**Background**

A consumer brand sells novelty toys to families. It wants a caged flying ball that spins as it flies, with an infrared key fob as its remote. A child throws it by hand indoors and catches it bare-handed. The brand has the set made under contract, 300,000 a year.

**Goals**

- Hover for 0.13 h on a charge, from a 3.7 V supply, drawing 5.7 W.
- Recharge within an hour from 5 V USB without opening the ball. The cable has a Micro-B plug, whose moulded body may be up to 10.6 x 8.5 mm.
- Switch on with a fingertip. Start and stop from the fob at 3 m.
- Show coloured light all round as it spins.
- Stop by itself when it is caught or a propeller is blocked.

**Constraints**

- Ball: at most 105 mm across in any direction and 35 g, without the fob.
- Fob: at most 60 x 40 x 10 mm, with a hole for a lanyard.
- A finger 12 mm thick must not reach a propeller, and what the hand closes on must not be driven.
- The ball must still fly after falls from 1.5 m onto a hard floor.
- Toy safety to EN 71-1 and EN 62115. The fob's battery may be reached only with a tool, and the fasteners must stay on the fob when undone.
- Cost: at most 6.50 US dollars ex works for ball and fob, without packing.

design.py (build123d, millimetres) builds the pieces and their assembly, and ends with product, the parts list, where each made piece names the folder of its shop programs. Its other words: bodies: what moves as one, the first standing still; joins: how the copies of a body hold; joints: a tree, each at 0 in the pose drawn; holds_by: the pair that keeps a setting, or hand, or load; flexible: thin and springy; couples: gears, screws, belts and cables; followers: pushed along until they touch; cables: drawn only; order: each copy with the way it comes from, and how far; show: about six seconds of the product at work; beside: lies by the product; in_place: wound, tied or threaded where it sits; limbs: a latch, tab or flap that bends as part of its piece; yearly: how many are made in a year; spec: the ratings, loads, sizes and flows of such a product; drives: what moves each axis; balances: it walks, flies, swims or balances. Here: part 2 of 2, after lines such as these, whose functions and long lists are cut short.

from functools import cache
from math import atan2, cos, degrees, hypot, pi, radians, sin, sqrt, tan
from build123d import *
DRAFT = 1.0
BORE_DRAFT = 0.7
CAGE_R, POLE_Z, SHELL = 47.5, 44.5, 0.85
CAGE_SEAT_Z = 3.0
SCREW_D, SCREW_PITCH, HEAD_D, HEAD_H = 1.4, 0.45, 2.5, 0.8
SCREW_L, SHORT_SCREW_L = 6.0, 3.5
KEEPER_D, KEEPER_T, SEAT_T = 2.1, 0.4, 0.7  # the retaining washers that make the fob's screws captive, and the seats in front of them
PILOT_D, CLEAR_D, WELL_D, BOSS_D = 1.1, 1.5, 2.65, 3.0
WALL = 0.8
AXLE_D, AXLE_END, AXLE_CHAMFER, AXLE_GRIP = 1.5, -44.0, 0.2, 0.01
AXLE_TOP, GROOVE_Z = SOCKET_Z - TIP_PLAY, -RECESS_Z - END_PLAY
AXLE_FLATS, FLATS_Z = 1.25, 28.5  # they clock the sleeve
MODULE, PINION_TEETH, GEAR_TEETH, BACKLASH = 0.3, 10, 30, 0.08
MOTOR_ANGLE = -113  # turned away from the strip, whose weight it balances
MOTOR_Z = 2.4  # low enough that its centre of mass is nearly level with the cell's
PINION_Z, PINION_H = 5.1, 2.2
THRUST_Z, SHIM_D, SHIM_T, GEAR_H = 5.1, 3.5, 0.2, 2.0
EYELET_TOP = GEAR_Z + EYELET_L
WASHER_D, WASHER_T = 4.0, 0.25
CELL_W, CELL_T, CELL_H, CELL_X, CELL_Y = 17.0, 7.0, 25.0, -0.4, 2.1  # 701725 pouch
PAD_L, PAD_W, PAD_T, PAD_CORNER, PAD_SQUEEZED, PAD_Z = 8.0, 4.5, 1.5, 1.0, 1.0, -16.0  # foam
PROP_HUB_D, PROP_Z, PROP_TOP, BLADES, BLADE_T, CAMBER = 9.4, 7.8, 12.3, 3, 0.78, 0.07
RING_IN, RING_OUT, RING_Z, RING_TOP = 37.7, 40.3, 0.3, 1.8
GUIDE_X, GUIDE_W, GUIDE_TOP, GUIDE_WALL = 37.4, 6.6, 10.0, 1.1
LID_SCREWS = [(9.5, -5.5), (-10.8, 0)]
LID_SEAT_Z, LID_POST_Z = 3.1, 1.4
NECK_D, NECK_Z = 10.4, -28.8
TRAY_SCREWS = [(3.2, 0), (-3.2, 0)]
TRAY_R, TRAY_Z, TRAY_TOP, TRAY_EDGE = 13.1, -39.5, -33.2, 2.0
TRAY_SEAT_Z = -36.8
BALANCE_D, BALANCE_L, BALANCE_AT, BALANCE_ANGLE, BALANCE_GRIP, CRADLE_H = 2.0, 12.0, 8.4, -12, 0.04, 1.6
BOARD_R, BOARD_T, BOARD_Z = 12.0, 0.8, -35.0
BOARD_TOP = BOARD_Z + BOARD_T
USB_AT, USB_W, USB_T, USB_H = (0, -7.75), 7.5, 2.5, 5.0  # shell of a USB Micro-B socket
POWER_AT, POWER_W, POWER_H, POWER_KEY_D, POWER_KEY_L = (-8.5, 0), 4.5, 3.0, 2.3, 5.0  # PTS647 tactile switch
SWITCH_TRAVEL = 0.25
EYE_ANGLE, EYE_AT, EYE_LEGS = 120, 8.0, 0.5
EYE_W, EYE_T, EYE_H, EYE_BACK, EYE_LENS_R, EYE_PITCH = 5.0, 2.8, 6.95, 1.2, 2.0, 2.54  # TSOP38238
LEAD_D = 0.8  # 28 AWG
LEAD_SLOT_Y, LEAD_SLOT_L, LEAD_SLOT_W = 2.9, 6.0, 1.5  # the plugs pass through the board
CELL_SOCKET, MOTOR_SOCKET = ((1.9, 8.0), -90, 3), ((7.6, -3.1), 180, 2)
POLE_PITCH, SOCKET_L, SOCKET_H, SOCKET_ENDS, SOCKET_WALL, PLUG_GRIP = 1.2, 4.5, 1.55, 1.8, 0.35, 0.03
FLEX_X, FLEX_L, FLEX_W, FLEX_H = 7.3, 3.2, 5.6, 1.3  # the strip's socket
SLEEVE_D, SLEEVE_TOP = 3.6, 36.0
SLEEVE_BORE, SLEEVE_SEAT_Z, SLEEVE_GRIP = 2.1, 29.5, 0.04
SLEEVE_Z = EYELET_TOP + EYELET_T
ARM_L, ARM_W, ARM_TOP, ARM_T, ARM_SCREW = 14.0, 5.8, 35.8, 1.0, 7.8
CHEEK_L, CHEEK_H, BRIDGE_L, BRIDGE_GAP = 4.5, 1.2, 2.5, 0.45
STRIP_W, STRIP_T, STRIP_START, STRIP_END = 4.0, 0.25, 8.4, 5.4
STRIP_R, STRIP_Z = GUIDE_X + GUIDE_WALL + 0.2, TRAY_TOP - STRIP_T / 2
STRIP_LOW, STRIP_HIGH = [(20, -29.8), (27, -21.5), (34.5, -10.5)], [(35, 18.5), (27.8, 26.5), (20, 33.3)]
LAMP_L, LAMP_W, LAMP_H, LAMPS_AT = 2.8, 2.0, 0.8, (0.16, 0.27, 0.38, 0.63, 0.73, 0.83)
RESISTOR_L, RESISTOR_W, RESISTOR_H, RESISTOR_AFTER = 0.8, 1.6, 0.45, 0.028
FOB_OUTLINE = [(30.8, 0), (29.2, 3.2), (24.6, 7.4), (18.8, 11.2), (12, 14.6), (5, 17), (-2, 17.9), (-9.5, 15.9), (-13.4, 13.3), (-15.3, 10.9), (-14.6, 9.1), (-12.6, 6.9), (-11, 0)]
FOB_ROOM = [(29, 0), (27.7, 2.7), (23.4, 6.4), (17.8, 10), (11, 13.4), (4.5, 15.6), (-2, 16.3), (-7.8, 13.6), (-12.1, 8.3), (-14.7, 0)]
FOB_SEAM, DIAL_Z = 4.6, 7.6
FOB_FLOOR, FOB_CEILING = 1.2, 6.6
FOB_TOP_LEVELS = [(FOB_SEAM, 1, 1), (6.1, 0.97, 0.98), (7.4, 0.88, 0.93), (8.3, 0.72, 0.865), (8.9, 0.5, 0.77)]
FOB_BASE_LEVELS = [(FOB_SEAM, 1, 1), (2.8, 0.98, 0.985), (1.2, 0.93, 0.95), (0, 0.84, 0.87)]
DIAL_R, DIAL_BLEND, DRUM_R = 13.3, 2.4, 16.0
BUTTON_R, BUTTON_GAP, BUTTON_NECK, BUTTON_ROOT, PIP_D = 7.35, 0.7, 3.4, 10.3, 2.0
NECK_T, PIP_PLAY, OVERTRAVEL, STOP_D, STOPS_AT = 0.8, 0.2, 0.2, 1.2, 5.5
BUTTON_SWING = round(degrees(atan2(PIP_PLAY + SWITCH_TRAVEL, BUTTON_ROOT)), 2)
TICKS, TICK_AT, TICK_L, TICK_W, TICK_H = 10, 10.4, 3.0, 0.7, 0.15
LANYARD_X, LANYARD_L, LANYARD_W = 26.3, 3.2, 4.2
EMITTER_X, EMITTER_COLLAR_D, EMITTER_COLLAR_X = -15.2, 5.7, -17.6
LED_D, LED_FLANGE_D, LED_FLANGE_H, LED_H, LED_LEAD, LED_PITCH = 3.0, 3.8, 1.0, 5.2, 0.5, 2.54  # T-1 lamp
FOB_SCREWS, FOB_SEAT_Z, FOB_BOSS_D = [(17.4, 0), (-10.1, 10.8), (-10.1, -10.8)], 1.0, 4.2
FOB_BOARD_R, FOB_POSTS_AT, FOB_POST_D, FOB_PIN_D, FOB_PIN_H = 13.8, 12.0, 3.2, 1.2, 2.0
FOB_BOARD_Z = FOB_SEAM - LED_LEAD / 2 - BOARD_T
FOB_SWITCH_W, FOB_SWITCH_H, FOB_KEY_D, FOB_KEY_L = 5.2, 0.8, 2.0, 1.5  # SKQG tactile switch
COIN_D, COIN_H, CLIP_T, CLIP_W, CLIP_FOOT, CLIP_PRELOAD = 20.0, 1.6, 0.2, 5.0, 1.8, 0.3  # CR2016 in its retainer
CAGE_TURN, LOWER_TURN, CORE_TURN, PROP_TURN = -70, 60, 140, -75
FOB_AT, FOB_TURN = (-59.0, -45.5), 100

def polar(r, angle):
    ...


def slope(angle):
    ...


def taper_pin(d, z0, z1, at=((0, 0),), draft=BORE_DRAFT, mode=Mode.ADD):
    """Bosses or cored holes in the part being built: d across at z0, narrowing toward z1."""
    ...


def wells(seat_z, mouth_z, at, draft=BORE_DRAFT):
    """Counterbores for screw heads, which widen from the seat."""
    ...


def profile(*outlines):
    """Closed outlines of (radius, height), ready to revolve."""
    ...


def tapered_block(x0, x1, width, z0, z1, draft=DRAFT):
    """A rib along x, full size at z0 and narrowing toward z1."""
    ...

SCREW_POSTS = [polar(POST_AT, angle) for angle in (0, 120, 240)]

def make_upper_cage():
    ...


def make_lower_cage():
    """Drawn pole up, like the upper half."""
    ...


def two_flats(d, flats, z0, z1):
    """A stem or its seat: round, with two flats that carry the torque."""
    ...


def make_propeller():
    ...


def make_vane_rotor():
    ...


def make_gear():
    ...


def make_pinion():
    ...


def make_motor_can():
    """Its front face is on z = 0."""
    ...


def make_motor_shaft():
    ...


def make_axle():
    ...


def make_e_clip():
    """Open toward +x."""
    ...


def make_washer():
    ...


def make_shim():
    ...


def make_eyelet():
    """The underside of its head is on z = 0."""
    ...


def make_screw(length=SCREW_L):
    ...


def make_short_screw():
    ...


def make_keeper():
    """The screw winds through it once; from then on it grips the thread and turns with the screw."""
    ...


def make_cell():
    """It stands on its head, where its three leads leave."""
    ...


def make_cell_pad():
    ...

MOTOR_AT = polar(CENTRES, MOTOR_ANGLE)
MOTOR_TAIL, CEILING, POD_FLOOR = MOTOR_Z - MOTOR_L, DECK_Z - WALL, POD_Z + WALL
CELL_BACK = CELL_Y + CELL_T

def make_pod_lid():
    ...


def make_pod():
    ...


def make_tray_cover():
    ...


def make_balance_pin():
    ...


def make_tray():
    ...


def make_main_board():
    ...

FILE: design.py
def make_usb_socket():
    """Upright USB Micro-B socket, for a plug of 6.85 x 1.8; its mouth faces +z."""
    def mouth(w, t):
        return [(-w / 2, t / 2), (-w / 2, 0), (0.8 - w / 2, -t / 2), (w / 2 - 0.8, -t / 2), (w / 2, 0), (w / 2, t / 2)]

    with BuildPart() as part:
        with BuildSketch():
            Polygon(*mouth(USB_W, USB_T), align=None)
        extrude(amount=USB_H)
        with BuildSketch(Plane.XY.offset(USB_H - 3.5)):
            Polygon(*mouth(6.9, 1.85), align=None)
            with Locations((0, 0.3)):
                Rectangle(5.0, 0.6, mode=Mode.SUBTRACT)
        extrude(amount=3.5, mode=Mode.SUBTRACT)
    return part.part


def wire_plug(poles, less=0.0):
    """It is pressed down into its socket, keyed by one cut corner; its leads leave toward +x."""
    x, y = [(size - less) / 2 - SOCKET_WALL for size in (SOCKET_L, poles * POLE_PITCH + SOCKET_ENDS)]
    with BuildPart() as part:
        with BuildSketch(Plane.XY.offset(SOCKET_WALL)):
            Polygon((-x, -y), (x, -y), (x, y), (0.6 - x, y), (-x, y - 0.6), align=None)
        extrude(amount=SOCKET_H - SOCKET_WALL)
    return part.part


def wire_socket(poles):
    with BuildPart() as part:
        Box(SOCKET_L, poles * POLE_PITCH + SOCKET_ENDS, SOCKET_H, align=(Align.CENTER, Align.CENTER, Align.MIN))
        add(wire_plug(poles, PLUG_GRIP), mode=Mode.SUBTRACT)
        with Locations((SOCKET_L / 2, 0, SOCKET_WALL)):
            Box(1, poles * POLE_PITCH, SOCKET_H, align=(Align.CENTER, Align.CENTER, Align.MIN), mode=Mode.SUBTRACT)
    return part.part


def make_cell_socket():
    return wire_socket(CELL_SOCKET[2])


def make_cell_plug():
    return wire_plug(CELL_SOCKET[2])


def make_motor_socket():
    return wire_socket(MOTOR_SOCKET[2])


def make_motor_plug():
    return wire_plug(MOTOR_SOCKET[2])


def make_strip_socket():
    """Push-in socket for a flexible tail 4 mm wide, which comes in from +x; its contacts grip the tail."""
    with BuildPart() as part:
        with Locations((FLEX_X, 0, BOARD_TOP)):
            Box(FLEX_L, FLEX_W, FLEX_H, align=(Align.MIN, Align.CENTER, Align.MIN))
        with Locations((STRIP_START, 0, STRIP_Z)):
            Box(FLEX_L, STRIP_W, STRIP_T - 0.02, align=(Align.MIN, Align.CENTER, Align.CENTER), mode=Mode.SUBTRACT)
    return part.part


def switch_body(width, height, key_d):
    with BuildPart() as part:
        Box(width, width, height, align=(Align.CENTER, Align.CENTER, Align.MIN))
        taper_pin(key_d + 0.06, 0.2, height, draft=0, mode=Mode.SUBTRACT)
    return part.part


def switch_key(key_d, top):
    with BuildPart() as part:
        taper_pin(key_d, 0.2 + SWITCH_TRAVEL, top, draft=0)
    return part.part


def make_power_switch():
    return switch_body(POWER_W, POWER_H, POWER_KEY_D)


def make_power_key():
    return switch_key(POWER_KEY_D, POWER_KEY_L)


def make_receiver():
    """Infrared receiver on three legs; it looks along +x."""
    with BuildPart() as part:
        with Locations((EYE_T - EYE_BACK, 0, EYE_LEGS + EYE_H - EYE_LENS_R - 0.2)):
            Sphere(EYE_LENS_R)
        split(bisect_by=Plane.YZ.offset(EYE_T - EYE_BACK))
        with Locations((EYE_T / 2 - EYE_BACK, 0, EYE_LEGS + EYE_H / 2)):
            Box(EYE_T, EYE_W, EYE_H)
        with Locations(*[(0, k * EYE_PITCH, EYE_LEGS / 2) for k in (-1, 0, 1)]):
            Box(0.4, 0.5, EYE_LEGS)
    return part.part


# ---------------------------------------------------------------- sleeve and light strip

def bridge_window():
    """The gap in the arm, through which the mould forms the underside of the bridge."""
    return tapered_block(ARM_L - BRIDGE_L - 0.2, ARM_L + 1, ARM_W - 2 * WALL + 0.06, ARM_TOP - ARM_T - 0.5, ARM_TOP + BRIDGE_GAP)


def make_sleeve():
    """Pressed home on the eyelet's head, and clocked by the axle's flats."""
    under, top_d = ARM_TOP - ARM_T, SLEEVE_D + 2 * (ARM_TOP - SLEEVE_Z) * slope(BORE_DRAFT)
    with BuildPart() as part:
        taper_pin(top_d, ARM_TOP, SLEEVE_Z)
        taper_pin(top_d - 0.4, ARM_TOP, SLEEVE_TOP, draft=0)
        with BuildSketch(Plane.XY.offset(under)):
            Polygon((0, -1.6), (STRIP_END, -ARM_W / 2), (ARM_L, -ARM_W / 2), (ARM_L, ARM_W / 2), (STRIP_END, ARM_W / 2), (0, 1.6), align=None)
        extrude(amount=ARM_T)
        with Locations(*[(ARM_L - CHEEK_L / 2, side * (ARM_W - WALL) / 2, ARM_TOP + CHEEK_H / 2) for side in (-1, 1)]):
            Box(CHEEK_L, WALL, CHEEK_H)
        with Locations((ARM_L - BRIDGE_L / 2, 0, ARM_TOP + CHEEK_H / 2)):
            Box(BRIDGE_L, ARM_W, CHEEK_H)
        taper_pin(BOSS_D, under, ARM_TOP - SHORT_SCREW_L - 0.2, [(ARM_SCREW, 0)], draft=0)
        with BuildPart(mode=Mode.SUBTRACT):
            taper_pin(SLEEVE_BORE, SLEEVE_Z, SLEEVE_SEAT_Z)
            add(two_flats(AXLE_D - SLEEVE_GRIP, AXLE_FLATS - SLEEVE_GRIP, SLEEVE_SEAT_Z - 1, SLEEVE_TOP + 1))
            taper_pin(PILOT_D, ARM_TOP + 1, under - SHORT_SCREW_L, [(ARM_SCREW, 0)], draft=0)
            add(bridge_window())
    return part.part


@cache
def strip_path():
    high, out = ARM_TOP + STRIP_T / 2, TRAY_R + 0.3
    with BuildLine(Plane.XZ) as path:
        Line((STRIP_START, STRIP_Z), (out, STRIP_Z))
        Spline((out, STRIP_Z), *STRIP_LOW, (STRIP_R, RING_Z), tangents=[(1, 0), (0, 1)])
        Line((STRIP_R, RING_Z), (STRIP_R, GUIDE_TOP))
        Spline((STRIP_R, GUIDE_TOP), *STRIP_HIGH, (ARM_L, high), tangents=[(0, 1), (-1, 0)])
        Line((ARM_L, high), (STRIP_END, high))
    return path.wire()


def make_led_strip():
    """Bent as it sits, with its lamps and their resistors on the outer face."""
    with BuildPart() as part:
        with BuildSketch(Plane.YZ.offset(STRIP_START)):
            with Locations((0, STRIP_Z)):
                Rectangle(STRIP_W, STRIP_T)
        sweep(path=strip_path())
        for after, size in ((0, (LAMP_L, LAMP_W, LAMP_H)), (RESISTOR_AFTER, (RESISTOR_L, RESISTOR_W, RESISTOR_H))):
            for share in LAMPS_AT:
                along = strip_path() % (share + after)
                with Locations(Plane(strip_path() @ (share + after), x_dir=along, z_dir=(along.Z, 0, -along.X)).location):
                    Box(*size, align=(Align.CENTER, Align.CENTER, Align.MIN))
        taper_pin(CLEAR_D, ARM_TOP - 1, ARM_TOP + 1, [(ARM_SCREW, 0)], draft=0, mode=Mode.SUBTRACT)
    return part.part


# ---------------------------------------------------------------- fob

def fob_section(half, z, tail=1.0, across=1.0):
    """A closed outline from its half, scaled toward the tail and across; the front shrinks as the width does."""
    side = [(x * (across + (tail - across) * max(x, 0) / half[0][0]), y * across, z) for x, y in half]
    return Wire([Edge.make_spline([Vector(x, -y, z) for x, y, z in side[:0:-1]] + [Vector(*p) for p in side[:-1]], periodic=True)])


def fob_skin(levels):
    return Solid.make_loft([fob_section(FOB_OUTLINE, *level) for level in levels])


def fob_room(z):
    """The hollow of a shell, from the seam to z, round the boss of the lanyard hole."""
    with BuildPart() as part:
        add(Solid.make_loft([fob_section(FOB_ROOM, FOB_SEAM), fob_section(FOB_ROOM, z, 0.85, 0.93)], ruled=True))
        with BuildSketch(Plane.XY.offset(FOB_SEAM)):
            with Locations((LANYARD_X - LANYARD_L / 2 - 1.2 + 5, 0)):
                RectangleRounded(10, LANYARD_W + 2.4, 2.6)
        extrude(amount=1.2 * (z - FOB_SEAM), taper=-DRAFT, mode=Mode.SUBTRACT)
    return part.part


def fob_drum(r, z):
    """The dial's drum, which shows between the two ears."""
    with BuildPart() as part:
        revolve(profile([(0, FOB_SEAM), (DRUM_R, FOB_SEAM), (r, z), (0, z)]).rotate(Axis.Z, 120).faces(), Axis.Z, 120)
        fillet(part.edges().filter_by(GeomType.CIRCLE).filter_by_position(Axis.Z, z - 0.01, z + 0.01), 0.7)
    return part.part


def along_emitter(d, x0, x1):
    return Solid.make_cylinder(d / 2, x0 - x1, Plane((x0, 0, FOB_SEAM), z_dir=(-1, 0, 0), x_dir=(0, 1, 0)))


def emitter_seat(side):
    """Half of the collar, and the room for the lamp and its flange."""
    with BuildPart() as collar:
        add(along_emitter(EMITTER_COLLAR_D, EMITTER_X, EMITTER_COLLAR_X))
        fillet(collar.edges().sort_by(Axis.X)[0], 0.5)
        split(bisect_by=Plane.XY.offset(FOB_SEAM), keep=Keep.TOP if side > 0 else Keep.BOTTOM)
    return collar.part, [along_emitter(LED_D + 0.2, EMITTER_X, EMITTER_COLLAR_X - 1), along_emitter(LED_FLANGE_D + 0.2, EMITTER_X + 2, EMITTER_X - LED_FLANGE_H - 0.05)]


def lanyard_hole(side, more=0.0):
    with BuildPart() as part:
        with BuildSketch(Plane.XY.offset(FOB_SEAM)):
            with Locations((LANYARD_X, 0)):
                SlotOverall(LANYARD_W + more, LANYARD_L + more, rotation=90)
        extrude(amount=side * 6, taper=-DRAFT)
    return part.part


# The first two posts carry the pins that locate the board and the top.
FOB_POSTS = [polar(FOB_POSTS_AT, angle) for angle in (45, -45, 112, -112)]
FOB_PINS = FOB_POSTS[:2]


def button_slot():
    with BuildSketch() as slot:
        Circle(BUTTON_R + BUTTON_GAP)
        with Locations((BUTTON_ROOT / 2, 0)):
            Rectangle(BUTTON_ROOT, BUTTON_NECK + 2 * BUTTON_GAP)
            Rectangle(BUTTON_ROOT, BUTTON_NECK, mode=Mode.SUBTRACT)
        Circle(BUTTON_R, mode=Mode.SUBTRACT)
    return slot.sketch


def make_fob_top():
    collar, lamp = emitter_seat(1)
    with BuildPart() as part:
        add(fob_skin(FOB_TOP_LEVELS))
        # The rim blends down into the dial.
        with BuildSketch(Plane.XZ):
            with BuildLine():
                crest = (DIAL_R + DIAL_BLEND, FOB_TOP_LEVELS[-1][0] + 0.05)
                Spline((DIAL_R, DIAL_Z), crest, tangents=[(1, 1.6), (1, 0.08)])
                Polyline(crest, (crest[0], DIAL_Z + 2), (0, DIAL_Z + 2), (0, DIAL_Z), (DIAL_R, DIAL_Z))
            make_face()
        revolve(axis=Axis.Z, mode=Mode.SUBTRACT)
        add(fob_drum(DRUM_R - 0.4, DIAL_Z))
        add(collar)
        add([fob_room(FOB_CEILING), lanyard_hole(1), *lamp], mode=Mode.SUBTRACT)
        with BuildSketch(Plane.XY.offset(DIAL_Z)):
            with PolarLocations(TICK_AT, TICKS):
                SlotOverall(TICK_L, TICK_W)
        extrude(amount=TICK_H)
        extrude(button_slot().moved(Pos(0, 0, FOB_SEAM)), 5, dir=(0, 0, 1), mode=Mode.SUBTRACT)
        with Locations(((BUTTON_R + BUTTON_ROOT) / 2, 0, FOB_CEILING)):
            Box(BUTTON_ROOT - BUTTON_R, BUTTON_NECK + BUTTON_GAP, 2 * (DIAL_Z - NECK_T - FOB_CEILING), mode=Mode.SUBTRACT)
        taper_pin(PIP_D, FOB_CEILING, FOB_BOARD_Z + BOARD_T + FOB_KEY_L + PIP_PLAY, draft=0)
        # Three stops land on the board soon after the switch has closed, and spare the neck a hard or crooked push.
        for x, y in (polar(STOPS_AT, angle) for angle in (60, 180, 300)):
            taper_pin(STOP_D, FOB_CEILING, FOB_BOARD_Z + BOARD_T + (PIP_PLAY + SWITCH_TRAVEL + OVERTRAVEL) * (1 - x / BUTTON_ROOT), [(x, y)], draft=0)
        taper_pin(FOB_POST_D - 0.8, FOB_CEILING, FOB_BOARD_Z + BOARD_T, FOB_POSTS[2:], draft=0)
        taper_pin(FOB_POST_D, FOB_CEILING, FOB_BOARD_Z + BOARD_T, FOB_PINS, draft=0)
        taper_pin(BOSS_D + 0.1, FOB_CEILING, FOB_SEAM, FOB_SCREWS, draft=0)
        with BuildPart(mode=Mode.SUBTRACT):
            taper_pin(FOB_PIN_D + 0.1, FOB_BOARD_Z, FOB_CEILING, FOB_PINS, draft=0)
            taper_pin(PILOT_D, FOB_SEAM - 1, FOB_SEAT_Z + SCREW_L + 0.55, FOB_SCREWS, draft=0)
    return part.part


def make_fob_base():
    collar, lamp = emitter_seat(-1)
    with BuildPart() as part:
        add(fob_skin(FOB_BASE_LEVELS))
        add(fob_drum(DRUM_R - 0.9, 0))
        add(collar)
        add([fob_room(FOB_FLOOR), lanyard_hole(-1), *lamp], mode=Mode.SUBTRACT)
        taper_pin(FOB_POST_D, FOB_FLOOR, FOB_BOARD_Z, FOB_POSTS, draft=0)
        taper_pin(FOB_PIN_D, FOB_BOARD_Z, FOB_BOARD_Z + FOB_PIN_H, FOB_PINS, draft=2)
        # Two stops keep the coin cell in its retainer.
        with PolarLocations(0, 2):
            add(tapered_block(COIN_D / 2 + 0.15, COIN_D / 2 + 1.25, CLIP_W, FOB_FLOOR, FOB_BOARD_Z))
        # Three screws round the cell shut the fob. Undone, each one hangs by its retaining washer in the bore behind its seat.
        taper_pin(FOB_BOSS_D, FOB_FLOOR, FOB_SEAM, FOB_SCREWS, draft=DRAFT)
        with BuildPart(mode=Mode.SUBTRACT):
            add(wells(FOB_SEAT_Z, -1, FOB_SCREWS))
            taper_pin(CLEAR_D, 0, FOB_SEAM, FOB_SCREWS, draft=0)
            taper_pin(KEEPER_D + 0.2, FOB_SEAM + 1, FOB_SEAT_Z + SEAT_T, FOB_SCREWS)
    return part.part


def make_fob_board():
    with BuildPart() as part:
        with BuildSketch():
            Circle(FOB_BOARD_R)
            with Locations(*FOB_PINS):
                Circle(FOB_PIN_D / 2 + 0.1, mode=Mode.SUBTRACT)
            with Locations(*FOB_SCREWS[1:]):
                Circle(FOB_BOSS_D / 2 + 0.2, mode=Mode.SUBTRACT)
        extrude(amount=BOARD_T)
    return part.part


def make_emitter():
    with BuildPart() as part:
        taper_pin(LED_D, 0, LED_H, draft=0)
        fillet(part.edges().sort_by(Axis.Z)[-1], LED_D / 2 - 0.1)
        taper_pin(LED_FLANGE_D, 0, LED_FLANGE_H, draft=0)
        with Locations(*[(side * LED_PITCH / 2, 0, -2) for side in (-1, 1)]):
            Box(LED_LEAD, LED_LEAD, 4)
    return part.part


def make_fob_switch():
    return switch_body(FOB_SWITCH_W, FOB_SWITCH_H, FOB_KEY_D)


def make_fob_key():
    return switch_key(FOB_KEY_D, FOB_KEY_L)


def make_coin_cell():
    with BuildPart() as part:
        taper_pin(COIN_D, 0, COIN_H, draft=0)
        chamfer(part.edges().sort_by(Axis.Z)[0], 0.3)
    return part.part


def make_coin_retainer():
    """A strap on two solder feet, whose dimple presses the cell on the board's pad. It is drawn unsprung."""
    half, top = COIN_D / 2 + 0.15, COIN_H + 0.2
    side = [(half + CLIP_FOOT, 0), (half + CLIP_FOOT, CLIP_T), (half + CLIP_T, CLIP_T), (half + CLIP_T, top + CLIP_T), (3, top + CLIP_T), (1, COIN_H - CLIP_PRELOAD + CLIP_T)]
    under = [(1, COIN_H - CLIP_PRELOAD), (3, top), (half, top), (half, 0)]
    with BuildPart() as part:
        with BuildSketch(Plane.YZ):
            Polygon(*side, *[(-y, z) for y, z in side[::-1] + under[::-1]], *under, align=None)
        extrude(amount=CLIP_W / 2, both=True)
    return part.part


# ---------------------------------------------------------------- assembly

DOWN = Rot(180, 0, 0)
cage = Pos(0, 0, POLE_Z) * Rot(0, 0, CAGE_TURN)
lower = cage * Rot(0, 0, LOWER_TURN) * DOWN
core = Pos(0, 0, POLE_Z) * Rot(0, 0, CORE_TURN)
fob = Pos(*FOB_AT, 0) * Rot(0, 0, FOB_TURN)
prop = Pos(0, 0, POLE_Z) * Rot(0, 0, PROP_TURN)
motor = core * Pos(*MOTOR_AT, MOTOR_Z)
cell_socket, motor_socket = [core * Pos(*at, BOARD_Z) * Rot(0, 0, turn) * DOWN for at, turn, _ in (CELL_SOCKET, MOTOR_SOCKET)]
# A gap of the pinion faces a tooth of the gear.
MESH = CORE_TURN + MOTOR_ANGLE
PINION_TURN = MESH + 180 + 180 / PINION_TEETH + (MESH - PROP_TURN) * GEAR_TEETH / PINION_TEETH - CORE_TURN

if __name__ == "__main__":
    screw, keeper, balance_pin = make_screw(), make_keeper(), make_balance_pin()
    assembly = Compound(children=[
        cage * make_upper_cage(),  # Upper cage-1
        lower * make_lower_cage(),  # Lower cage-1
        *[half * Pos(*at, CAGE_SEAT_Z) * screw for half in (cage, lower) for at in SCREW_POSTS],  # Screw
        core * make_axle(),  # Axle-1
        lower * Pos(0, 0, -GROOVE_Z) * Rot(0, 0, 240) * make_e_clip(),  # E-clip-1
        core * make_pod(),  # Pod-1
        core * make_vane_rotor(),  # Vane rotor-1
        core * make_pod_lid(),  # Pod lid-1
        *[core * Pos(*at, LID_SEAT_Z) * screw for at in LID_SCREWS],  # Screw
        core * Pos(CELL_X, CELL_Y + CELL_T / 2, POD_FLOOR) * make_cell(),  # Cell-1
        core * Pos(CELL_X, CELL_BACK, PAD_Z) * Rot(-90, 0, 90) * make_cell_pad(),  # Cell pad-1
        motor * make_motor_can(),  # Motor can-1
        motor * make_motor_shaft(),  # Motor shaft-1

        core * Pos(*MOTOR_AT, PINION_Z) * Rot(0, 0, PINION_TURN) * make_pinion(),  # Pinion-1
        prop * make_gear(),  # Gear-1
        prop * make_propeller(),  # Propeller-1
        core * Pos(0, 0, THRUST_Z) * make_shim(),  # Shim-1
        core * Pos(0, 0, EYELET_TOP - WASHER_T) * make_washer(),  # Thrust washer-1
        core * Pos(0, 0, EYELET_TOP) * make_eyelet(),  # Eyelet-1
        core * make_sleeve(),  # Sleeve-1
        core * make_tray_cover(),  # Tray cover-1
        core * Pos(0, 0, BOARD_Z) * make_main_board(),  # Main board-1
        core * Pos(*USB_AT, BOARD_Z) * DOWN * make_usb_socket(),  # Charging socket-1
        core * Pos(*POWER_AT, BOARD_Z) * DOWN * make_power_switch(),  # Power switch-1
        core * Pos(*POWER_AT, BOARD_Z) * DOWN * make_power_key(),  # Power key-1
        core * Rot(0, 0, EYE_ANGLE) * Pos(EYE_AT, 0, BOARD_TOP) * make_receiver(),  # Infrared receiver-1
        cell_socket * make_cell_socket(),  # Cell socket-1
        cell_socket * make_cell_plug(),  # Cell plug-1
        motor_socket * make_motor_socket(),  # Motor socket-1
        motor_socket * make_motor_plug(),  # Motor plug-1
        core * make_strip_socket(),  # Strip socket-1
        core * make_tray(),  # Tray-1
        *[core * Rot(0, 0, BALANCE_ANGLE) * Pos(BALANCE_AT + side * BALANCE_D / 2, BALANCE_L / 2, TRAY_Z + WALL + BALANCE_D / 2) * Rot(90, 0, 0) * balance_pin for side in (-1, 1)],  # Balance pin
        *[core * Pos(*at, TRAY_SEAT_Z) * DOWN * screw for at in TRAY_SCREWS],  # Screw
        core * make_led_strip(),  # LED strip-1
        core * Pos(ARM_SCREW, 0, ARM_TOP + STRIP_T) * make_short_screw(),  # Strip screw-1
        fob * make_fob_base(),  # Fob base-1
        fob * make_fob_top(),  # Fob top-1
        fob * Pos(0, 0, FOB_BOARD_Z) * make_fob_board(),  # Fob board-1
        fob * Pos(0, 0, FOB_BOARD_Z + BOARD_T) * make_fob_switch(),  # Fob switch-1
        fob * Pos(0, 0, FOB_BOARD_Z + BOARD_T) * make_fob_key(),  # Fob key-1
        fob * Pos(EMITTER_X, 0, FOB_SEAM) * Rot(0, -90, 90) * make_emitter(),  # Infrared LED-1
        fob * Pos(0, 0, FOB_BOARD_Z) * DOWN * make_coin_cell(),  # Coin cell-1
        fob * Pos(0, 0, FOB_BOARD_Z) * DOWN * make_coin_retainer(),  # Coin retainer-1
        *[fob * Pos(*at, FOB_SEAT_Z) * DOWN * screw for at in FOB_SCREWS],  # Screw
        *[fob * Pos(*at, FOB_SEAM - KEEPER_T) * keeper for at in FOB_SCREWS],  # Retaining washer
    ])


def spot(frame, x=0.0, y=0.0, z=0.0):
    return [round(v, 3) for v in (frame * Pos(x, y, z)).position]


def way(frame, x, y, z):
    return [round(a - b, 4) for a, b in zip((frame * Pos(x, y, z)).position, frame.position)]


def moulded(name, material, finish, **more):
    return {name: {"folder": name.lower().replace(" ", "_"), "material": material, "finish": finish, **more}}


def micro_screw(length):
    return {"bought": f"thread-forming micro screw {SCREW_D} x {length:g}, cross-recessed pan head {HEAD_D}", "material": "steel", "finish": "nickel steel",
            "threads": [{"male": True, "d": SCREW_D, "pitch": -SCREW_PITCH, "from": [0, 0, 0], "to": [0, 0, -length]}]}


def lead(finish, start, slot, socket, pole):
    """Down the neck, through the board's slot, and round to one pole of a plug."""
    down = [["core", spot(core, *p), [0, 0, -1]] for p in (start, (*slot, NECK_Z), (*slot, BOARD_TOP))]
    return {"d": LEAD_D, "finish": finish, "through": [*down, ["core", spot(socket, SOCKET_L / 2 - SOCKET_WALL, pole * POLE_PITCH, (SOCKET_H + SOCKET_WALL) / 2), way(socket, -1, 0, 0)]]}


def connector(name, grams, finish="white plastic"):
    return {"bought": name, "material": "PA6", "finish": finish, "grams": grams}


def step(copies, direction=(0, 0, 1), travel=30):
    return {"put": copies, "from": list(direction), "travel": travel}


BLUE = "#0a32c8 plastic"
NATURAL, YELLOW = "#dcdde2 plastic", "#f7c52d plastic"
MOTOR_NAME = "coreless brushed motor 8520, 3.7 V 1.8 A, 16000 rpm a volt, 0.33 ohm, anticlockwise seen from the shaft, white lead plus"
POWER_NAME, KEY_NAME = "tactile switch PTS647, 4.5 x 4.5 x 5, 1.8 N", "tactile switch SKQG, 5.2 x 5.2 x 1.5, 1.6 N"
BELOW = (0, 0, -1)
CAPTIVE_SCREWS, KEEPERS = ["Screw-11", "Screw-12", "Screw-13"], ["Retaining washer-1", "Retaining washer-2", "Retaining washer-3"]

product = {
    "name": "AeroSphere flying orb with infrared fob",
    "yearly": 300000,
    "pieces": {
        **moulded("Upper cage", "PP", BLUE),
        **moulded("Lower cage", "PP", BLUE),
        **moulded("Vane rotor", "PP", NATURAL),
        **moulded("Propeller", "PP", NATURAL),
        **moulded("Pod", "PP", NATURAL),
        **moulded("Pod lid", "PP", NATURAL),
        **moulded("Tray cover", "PP", NATURAL),
        **moulded("Tray", "PP", NATURAL),
        **moulded("Sleeve", "PP", NATURAL),
        **moulded("Gear", "PA6", NATURAL),
        **moulded("Fob top", "ABS", YELLOW),
        **moulded("Fob base", "ABS", YELLOW),
        "Axle": {"folder": "axle", "material": "stainless steel 420", "finish": "stainless steel"},
        "Cell pad": {"folder": "cell_pad", "material": "foam", "finish": "black foam"},
        "Main board": {"folder": "main_board", "material": "FR4", "finish": "#0f6b45 plastic"},
        "Fob board": {"folder": "fob_board", "material": "FR4", "finish": "#0f6b45 plastic"},
        "Screw": micro_screw(SCREW_L),
        "Strip screw": micro_screw(SHORT_SCREW_L),
        "Retaining washer": {"bought": "nylon retaining washer for a 1.4 mm captive screw, 1.1 x 2.1 x 0.4", "material": "PA6", "finish": "white plastic", "flexible": True},
        "E-clip": {"bought": "E-clip DIN 6799, size 1.2", "material": "spring steel", "finish": "blackened steel", "flexible": True},
        "Thrust washer": {"bought": "PTFE thrust washer 2.1 x 4 x 0.25", "material": "PTFE", "finish": "white plastic"},
        "Balance pin": {"bought": "ISO2338 2x12"},
        "Shim": {"bought": "stainless shim washer 1.55 x 3.5 x 0.2", "material": "stainless steel 304", "finish": "stainless steel"},
        "Eyelet": {"bought": "brass eyelet 2 x 0.25 x 7.5 with a flat head, DIN 7340 A, nickel plated", "material": "brass C260", "finish": "nickel steel"},
        "Motor can": {"bought": MOTOR_NAME, "material": "steel", "finish": "nickel steel", "grams": 4.85},
        "Motor shaft": {"bought": MOTOR_NAME, "material": "steel", "finish": "steel", "grams": 0.15},
        "Pinion": {"bought": "pinion, module 0.3, 10 teeth, for a 1 mm shaft", "material": "acetal (POM)", "finish": "white plastic"},
        "Cell": {"bought": "lithium polymer cell 701725, 3.7 V 220 mAh, 25C discharge and 2C charge, with 5 A protection circuit and 10k thermistor, 27 mm long", "finish": "#3a3a3c plastic", "grams": 5.4},
        "Cell socket": connector("Molex Pico-EZmate header, 3 poles, 2.5 A", 0.05),
        "Cell plug": connector("Molex Pico-EZmate plug, 3 poles, crimped on the cell's leads", 0.04, "black plastic"),
        "Motor socket": connector("Molex Pico-EZmate header, 2 poles, 3 A", 0.04),
        "Motor plug": connector("Molex Pico-EZmate plug, 2 poles, crimped on the motor's leads", 0.03, "black plastic"),
        "Strip socket": connector("push-in FPC socket, 3 poles at 1 mm, 0.5 A", 0.04),
        "Charging socket": {"bought": "USB Micro-B socket, upright, 5 V", "material": "steel", "finish": "nickel steel", "grams": 0.25},
        "Power switch": {"bought": POWER_NAME, "finish": "nickel steel", "grams": 0.12},
        "Power key": {"bought": POWER_NAME, "finish": "black plastic", "grams": 0.02},
        "Infrared receiver": {"bought": "infrared receiver TSOP38238, 38 kHz, 2.5 to 5.5 V", "finish": "black plastic", "grams": 0.3},
        "LED strip": {"bought": "flexible LED strip 4 mm, six colour lamps, 3.7 V 60 mA", "material": "polyimide", "finish": "#ece6df plastic", "inside": "#b9703f plastic", "grams": 0.22, "flexible": True},
        "Fob switch": {"bought": KEY_NAME, "finish": "nickel steel", "grams": 0.05},
        "Fob key": {"bought": KEY_NAME, "finish": "black plastic", "grams": 0.01},
        "Infrared LED": {"bought": "LED 3 mm, infrared 940 nm, 1.3 V 20 mA 0.03 W", "finish": "clear", "grams": 0.1},
        "Coin cell": {"bought": "CR2016 lithium coin cell 3 V", "finish": "nickel steel", "grams": 1.7},
        "Coin retainer": {"bought": "surface-mount retainer for a CR2016 cell", "material": "phosphor bronze", "finish": "nickel steel", "flexible": True},
    },
    "bodies": {
        "cage": ["Upper cage-1", "Lower cage-1"],
        "core": ["Axle-1", "E-clip-1", "Pod-1", "Vane rotor-1", "Pod lid-1", "Cell-1", "Cell pad-1", "Motor can-1", "Shim-1", "Thrust washer-1", "Eyelet-1", "Sleeve-1", "Tray cover-1", "Main board-1",
                 "Charging socket-1", "Power switch-1", "Infrared receiver-1", "Cell socket-1", "Cell plug-1", "Motor socket-1", "Motor plug-1", "Strip socket-1", "Tray-1", "LED strip-1",
                 "Balance pin-1", "Balance pin-2", "Strip screw-1", "Screw-7", "Screw-8", "Screw-9", "Screw-10"],
        "propeller": ["Propeller-1", "Gear-1"],
        "motor rotor": ["Motor shaft-1", "Pinion-1"],
        "power key": ["Power key-1"],
        "fob key": ["Fob key-1"],
    },
    "joins": [
        # These three only centre: the axle's flange and the stem's flats carry the loads.
        ["Axle-1", "Pod-1", "press"], ["Axle-1", "Pod lid-1", "press"], ["Propeller-1", "Gear-1", "press"],
        # The sleeve sits on the axle's flats, the motor between crush ribs; the pad is self-adhesive.
        ["Axle-1", "Sleeve-1", "press"], ["Motor can-1", "Pod lid-1", "press"], ["Pinion-1", "Motor shaft-1", "press"], ["Cell pad-1", "Cell-1", "glue"],
        ["E-clip-1", "Axle-1", "clamp"], ["Cell plug-1", "Cell socket-1", "press"], ["Motor plug-1", "Motor socket-1", "press"], ["LED strip-1", "Strip socket-1", "press"],
        ["Balance pin-1", "Tray-1", "press"], ["Balance pin-2", "Tray-1", "press"],
        *[[part, "Main board-1", "solder"] for part in ("Charging socket-1", "Power switch-1", "Infrared receiver-1", "Cell socket-1", "Motor socket-1", "Strip socket-1")],
        *[[part, "Fob board-1", "solder"] for part in ("Fob switch-1", "Infrared LED-1", "Coin retainer-1")],
    ],
    "joints": [
        # The motor's reaction spins the core, at about 2,600 rpm, on two greased pivots; nothing drives it from the cage.
        {"name": "core spin", "type": "hinge", "on": "cage", "moves": "core", "at": spot(core), "axis": [0, 0, 1]},
        # The gear's bore, the shim, the washer and the teeth are greased.
        {"name": "propeller", "type": "hinge", "on": "core", "moves": "propeller", "at": spot(core, z=PROP_Z), "axis": [0, 0, -1]},
        {"name": "motor", "type": "hinge", "on": "core", "moves": "motor rotor", "at": spot(motor), "axis": [0, 0, -1]},
        {"name": "power button", "type": "slide", "on": "core", "moves": "power key", "at": spot(core, *POWER_AT, BOARD_Z - POWER_H), "axis": [0, 0, 1], "range": [0, SWITCH_TRAVEL], "holds_by": ["Power switch-1", "Power key-1"]},
        {"name": "fob contact", "type": "slide", "on": "cage", "moves": "fob key", "at": spot(fob, z=FOB_SEAM + 0.5), "axis": [0, 0, -1], "range": [0, SWITCH_TRAVEL]},
    ],
    "limbs": [{"name": "fob button", "of": "Fob top-1", "box": [[-BUTTON_R - 0.1, -BUTTON_R - 0.1, FOB_SEAM], [BUTTON_ROOT, BUTTON_R + 0.1, DIAL_Z + 1]],
               "at": spot(fob, BUTTON_ROOT, 0, (DIAL_Z + FOB_CEILING) / 2), "axis": way(fob, 0, -1, 0), "range": [0, BUTTON_SWING]}],
    "followers": [{"joint": "fob contact", "between": ["Fob key-1", "fob button"], "toward": -1}],
    "couples": [{"follows": "motor", "drive": "propeller", "ratio": -GEAR_TEETH / PINION_TEETH, "between": ["Pinion-1", "Gear-1"]}],
    # The motor gives 0.6 mN m an ampere and idles on 0.15 A; with cell, plugs, MOSFET and shunt its circuit has 0.62 ohm. The gears are 3:1, at 90 %.
    # Rated: 1.0 mN m at 39,000 rpm takes 1.83 A and 2.44 + 1.13 = 3.57 V. The propeller then runs 13,000 rpm against the core, and with the vanes lifts 0.33 N.
    # Full throttle on 3.7 V lifts 0.35 N, against 0.30 N of weight. Hovering takes 3.36 V and 1.67 A, or 1.55 A from the cell with the lamps: 200 of its 220 mAh in 0.13 h.
    # Peak: the controller limits the starting current to 4.5 A.
    "drives": [{"joint": "propeller", "by": ["Motor can-1", "Motor shaft-1"], "rated": 0.0027, "peak": 0.007, "speed": 78000}],
    "balances": True,
    # Rails: cell 3.7 V, 1.55 A (4.5 A starting), to BT1; USB 5 V, 0.3 A; fob 3 V, 20 mA, from its coin cell.
    # Charger U2 has a timer, and reads the cell's thermistor on the third lead, so that a hot cell waits.
    # Motor: low-side MOSFET Q1 with shunt R6 and flyback diode D1, two leads from J3 up the neck. It has no brake or encoder.
    # Q1 cannot reverse it: it is the anticlockwise type, so that the gears turn the propeller clockwise, seen from above.
    # Light strip: switched by Q2, plugged into J4. Infrared receiver U3, power button SW1 and shake switch SW2 stand on the board and go to the controller U1.
    # U3 has its own 3 V, 1 mA, from the regulator U4, which keeps the motor's ripple out and is shut down when the ball is off.
    # The button arms the ball at rest; a shake or the fob starts it.
    # Stop: a catch or crash (SW2), a jam (over 2.6 A in R6 for 0.3 s), the fob, the charging plug (divider R8, R9) or a flat cell makes U1 drop Q1's gate, which R2 holds low in reset.
    # Should Q1 stay on, a stalled motor draws 6 A and trips the cell's own protection.
    "cables": [
        *[lead(finish, (x - 0.4, MOTOR_AT[1] + 2, MOTOR_TAIL), (x, -LEAD_SLOT_Y), motor_socket, pole) for finish, x, pole in (("white rubber", 0.6, 0.5), ("black rubber", -0.6, -0.5))],
        *[lead(finish, (pole * POLE_PITCH, LEAD_SLOT_Y, POD_FLOOR), (pole * POLE_PITCH, LEAD_SLOT_Y), cell_socket, -pole) for finish, pole in (("red rubber", 1), ("black rubber", 0), ("white rubber", -1))],
    ],
    "order": [
        {"group": "motor", "steps": [{"put": ["Motor can-1", "Motor shaft-1"]}, step(["Pinion-1"], travel=6)]},
        {"group": "cell", "steps": [{"put": ["Cell-1"]}, step(["Cell pad-1"], way(core, 0, 1, 0), 5)]},
        {"group": "board", "steps": [
            {"put": ["Main board-1"]}, step(["Charging socket-1", "Cell socket-1", "Motor socket-1"], BELOW, 5), step(["Power switch-1", "Power key-1"], BELOW, 5),
            step(["Infrared receiver-1", "Strip socket-1"], travel=5)]},
        {"group": "propeller", "steps": [{"put": ["Gear-1"]}, step(["Propeller-1"], travel=8)]},
        {"group": "tray", "steps": [{"put": ["Tray-1"]}, step(["Balance pin-2"], travel=8), step(["Balance pin-1"], travel=8)]},
        {"group": "core", "steps": [
            # Cell and motor go into the open pod, their plugs first, down the neck; the lid then closes over both.
            {"put": ["Pod-1"]}, step(["@cell"]), step(["@motor"]), step(["Vane rotor-1"]), step(["Pod lid-1"], travel=15), step(["Screw-7", "Screw-8"], travel=10),
            # The plugs hang out of the neck, pass the board's slots, and are pressed into their sockets from below, in the open.
            step(["Axle-1"], BELOW, 80), step(["Tray cover-1"], BELOW, 18), step(["@board"], BELOW, 18), step(["Motor plug-1", "Cell plug-1"], BELOW, 4),
            step(["Shim-1"], travel=40), step(["@propeller"], travel=40), step(["Thrust washer-1"], travel=35), step(["Eyelet-1"], travel=40), step(["Sleeve-1"], travel=32),
            # The strip goes down through its guide and straight into its socket, and its other end under the arm's bridge.
            {"put": ["LED strip-1"], "in_place": "threaded"}, step(["Strip screw-1"], travel=6), step(["@tray"], BELOW, 12), step(["Screw-9", "Screw-10"], BELOW, 14)]},
        {"group": "fob board", "steps": [
            {"put": ["Fob board-1"]}, step(["Fob switch-1", "Fob key-1"], travel=5), step(["Infrared LED-1"], travel=5), step(["Coin retainer-1"], BELOW, 5), step(["Coin cell-1"], way(fob, 1, 0, 0), 26)]},
        {"put": ["Lower cage-1"]}, step(["@core"], travel=50), {"put": ["E-clip-1"], "path": [way(lower, *polar(6, 60), 0), [0, 0, -5]]},
        step(["Upper cage-1"], travel=50), step(["Screw-1", "Screw-2", "Screw-3"], travel=25), step(["Screw-4", "Screw-5", "Screw-6"], BELOW, 25),
        {"group": "fob", "steps": [{"put": ["Fob base-1"]}, step(KEEPERS, travel=6), step(["@fob board"], travel=8), step(["Fob top-1"], travel=8), step(CAPTIVE_SCREWS, BELOW, 8)]},
        step(["@fob"], travel=15),
    ],
    "beside": ["Fob base-1", "Fob top-1", *CAPTIVE_SCREWS, *KEEPERS, "Fob board-1", "Fob switch-1", "Fob key-1", "Infrared LED-1", "Coin cell-1", "Coin retainer-1"],
    "show": [
        {"move": {"power button": SWITCH_TRAVEL}, "seconds": 0.3}, {"move": {"power button": 0}, "light": True, "seconds": 0.3},
        {"move": {"fob button": BUTTON_SWING}, "seconds": 0.3}, {"move": {"fob button": 0}, "seconds": 0.3},
        {"move": {"propeller": 900, "core spin": 180}, "seconds": 1.2},
        {"move": {"propeller": 5400, "core spin": 1080}, "seconds": 3.6, "steady": True},
    ],
    "spec": {"grams": 28, "volts": 3.7, "watts": 5.7, "run_hours": 0.13},
}
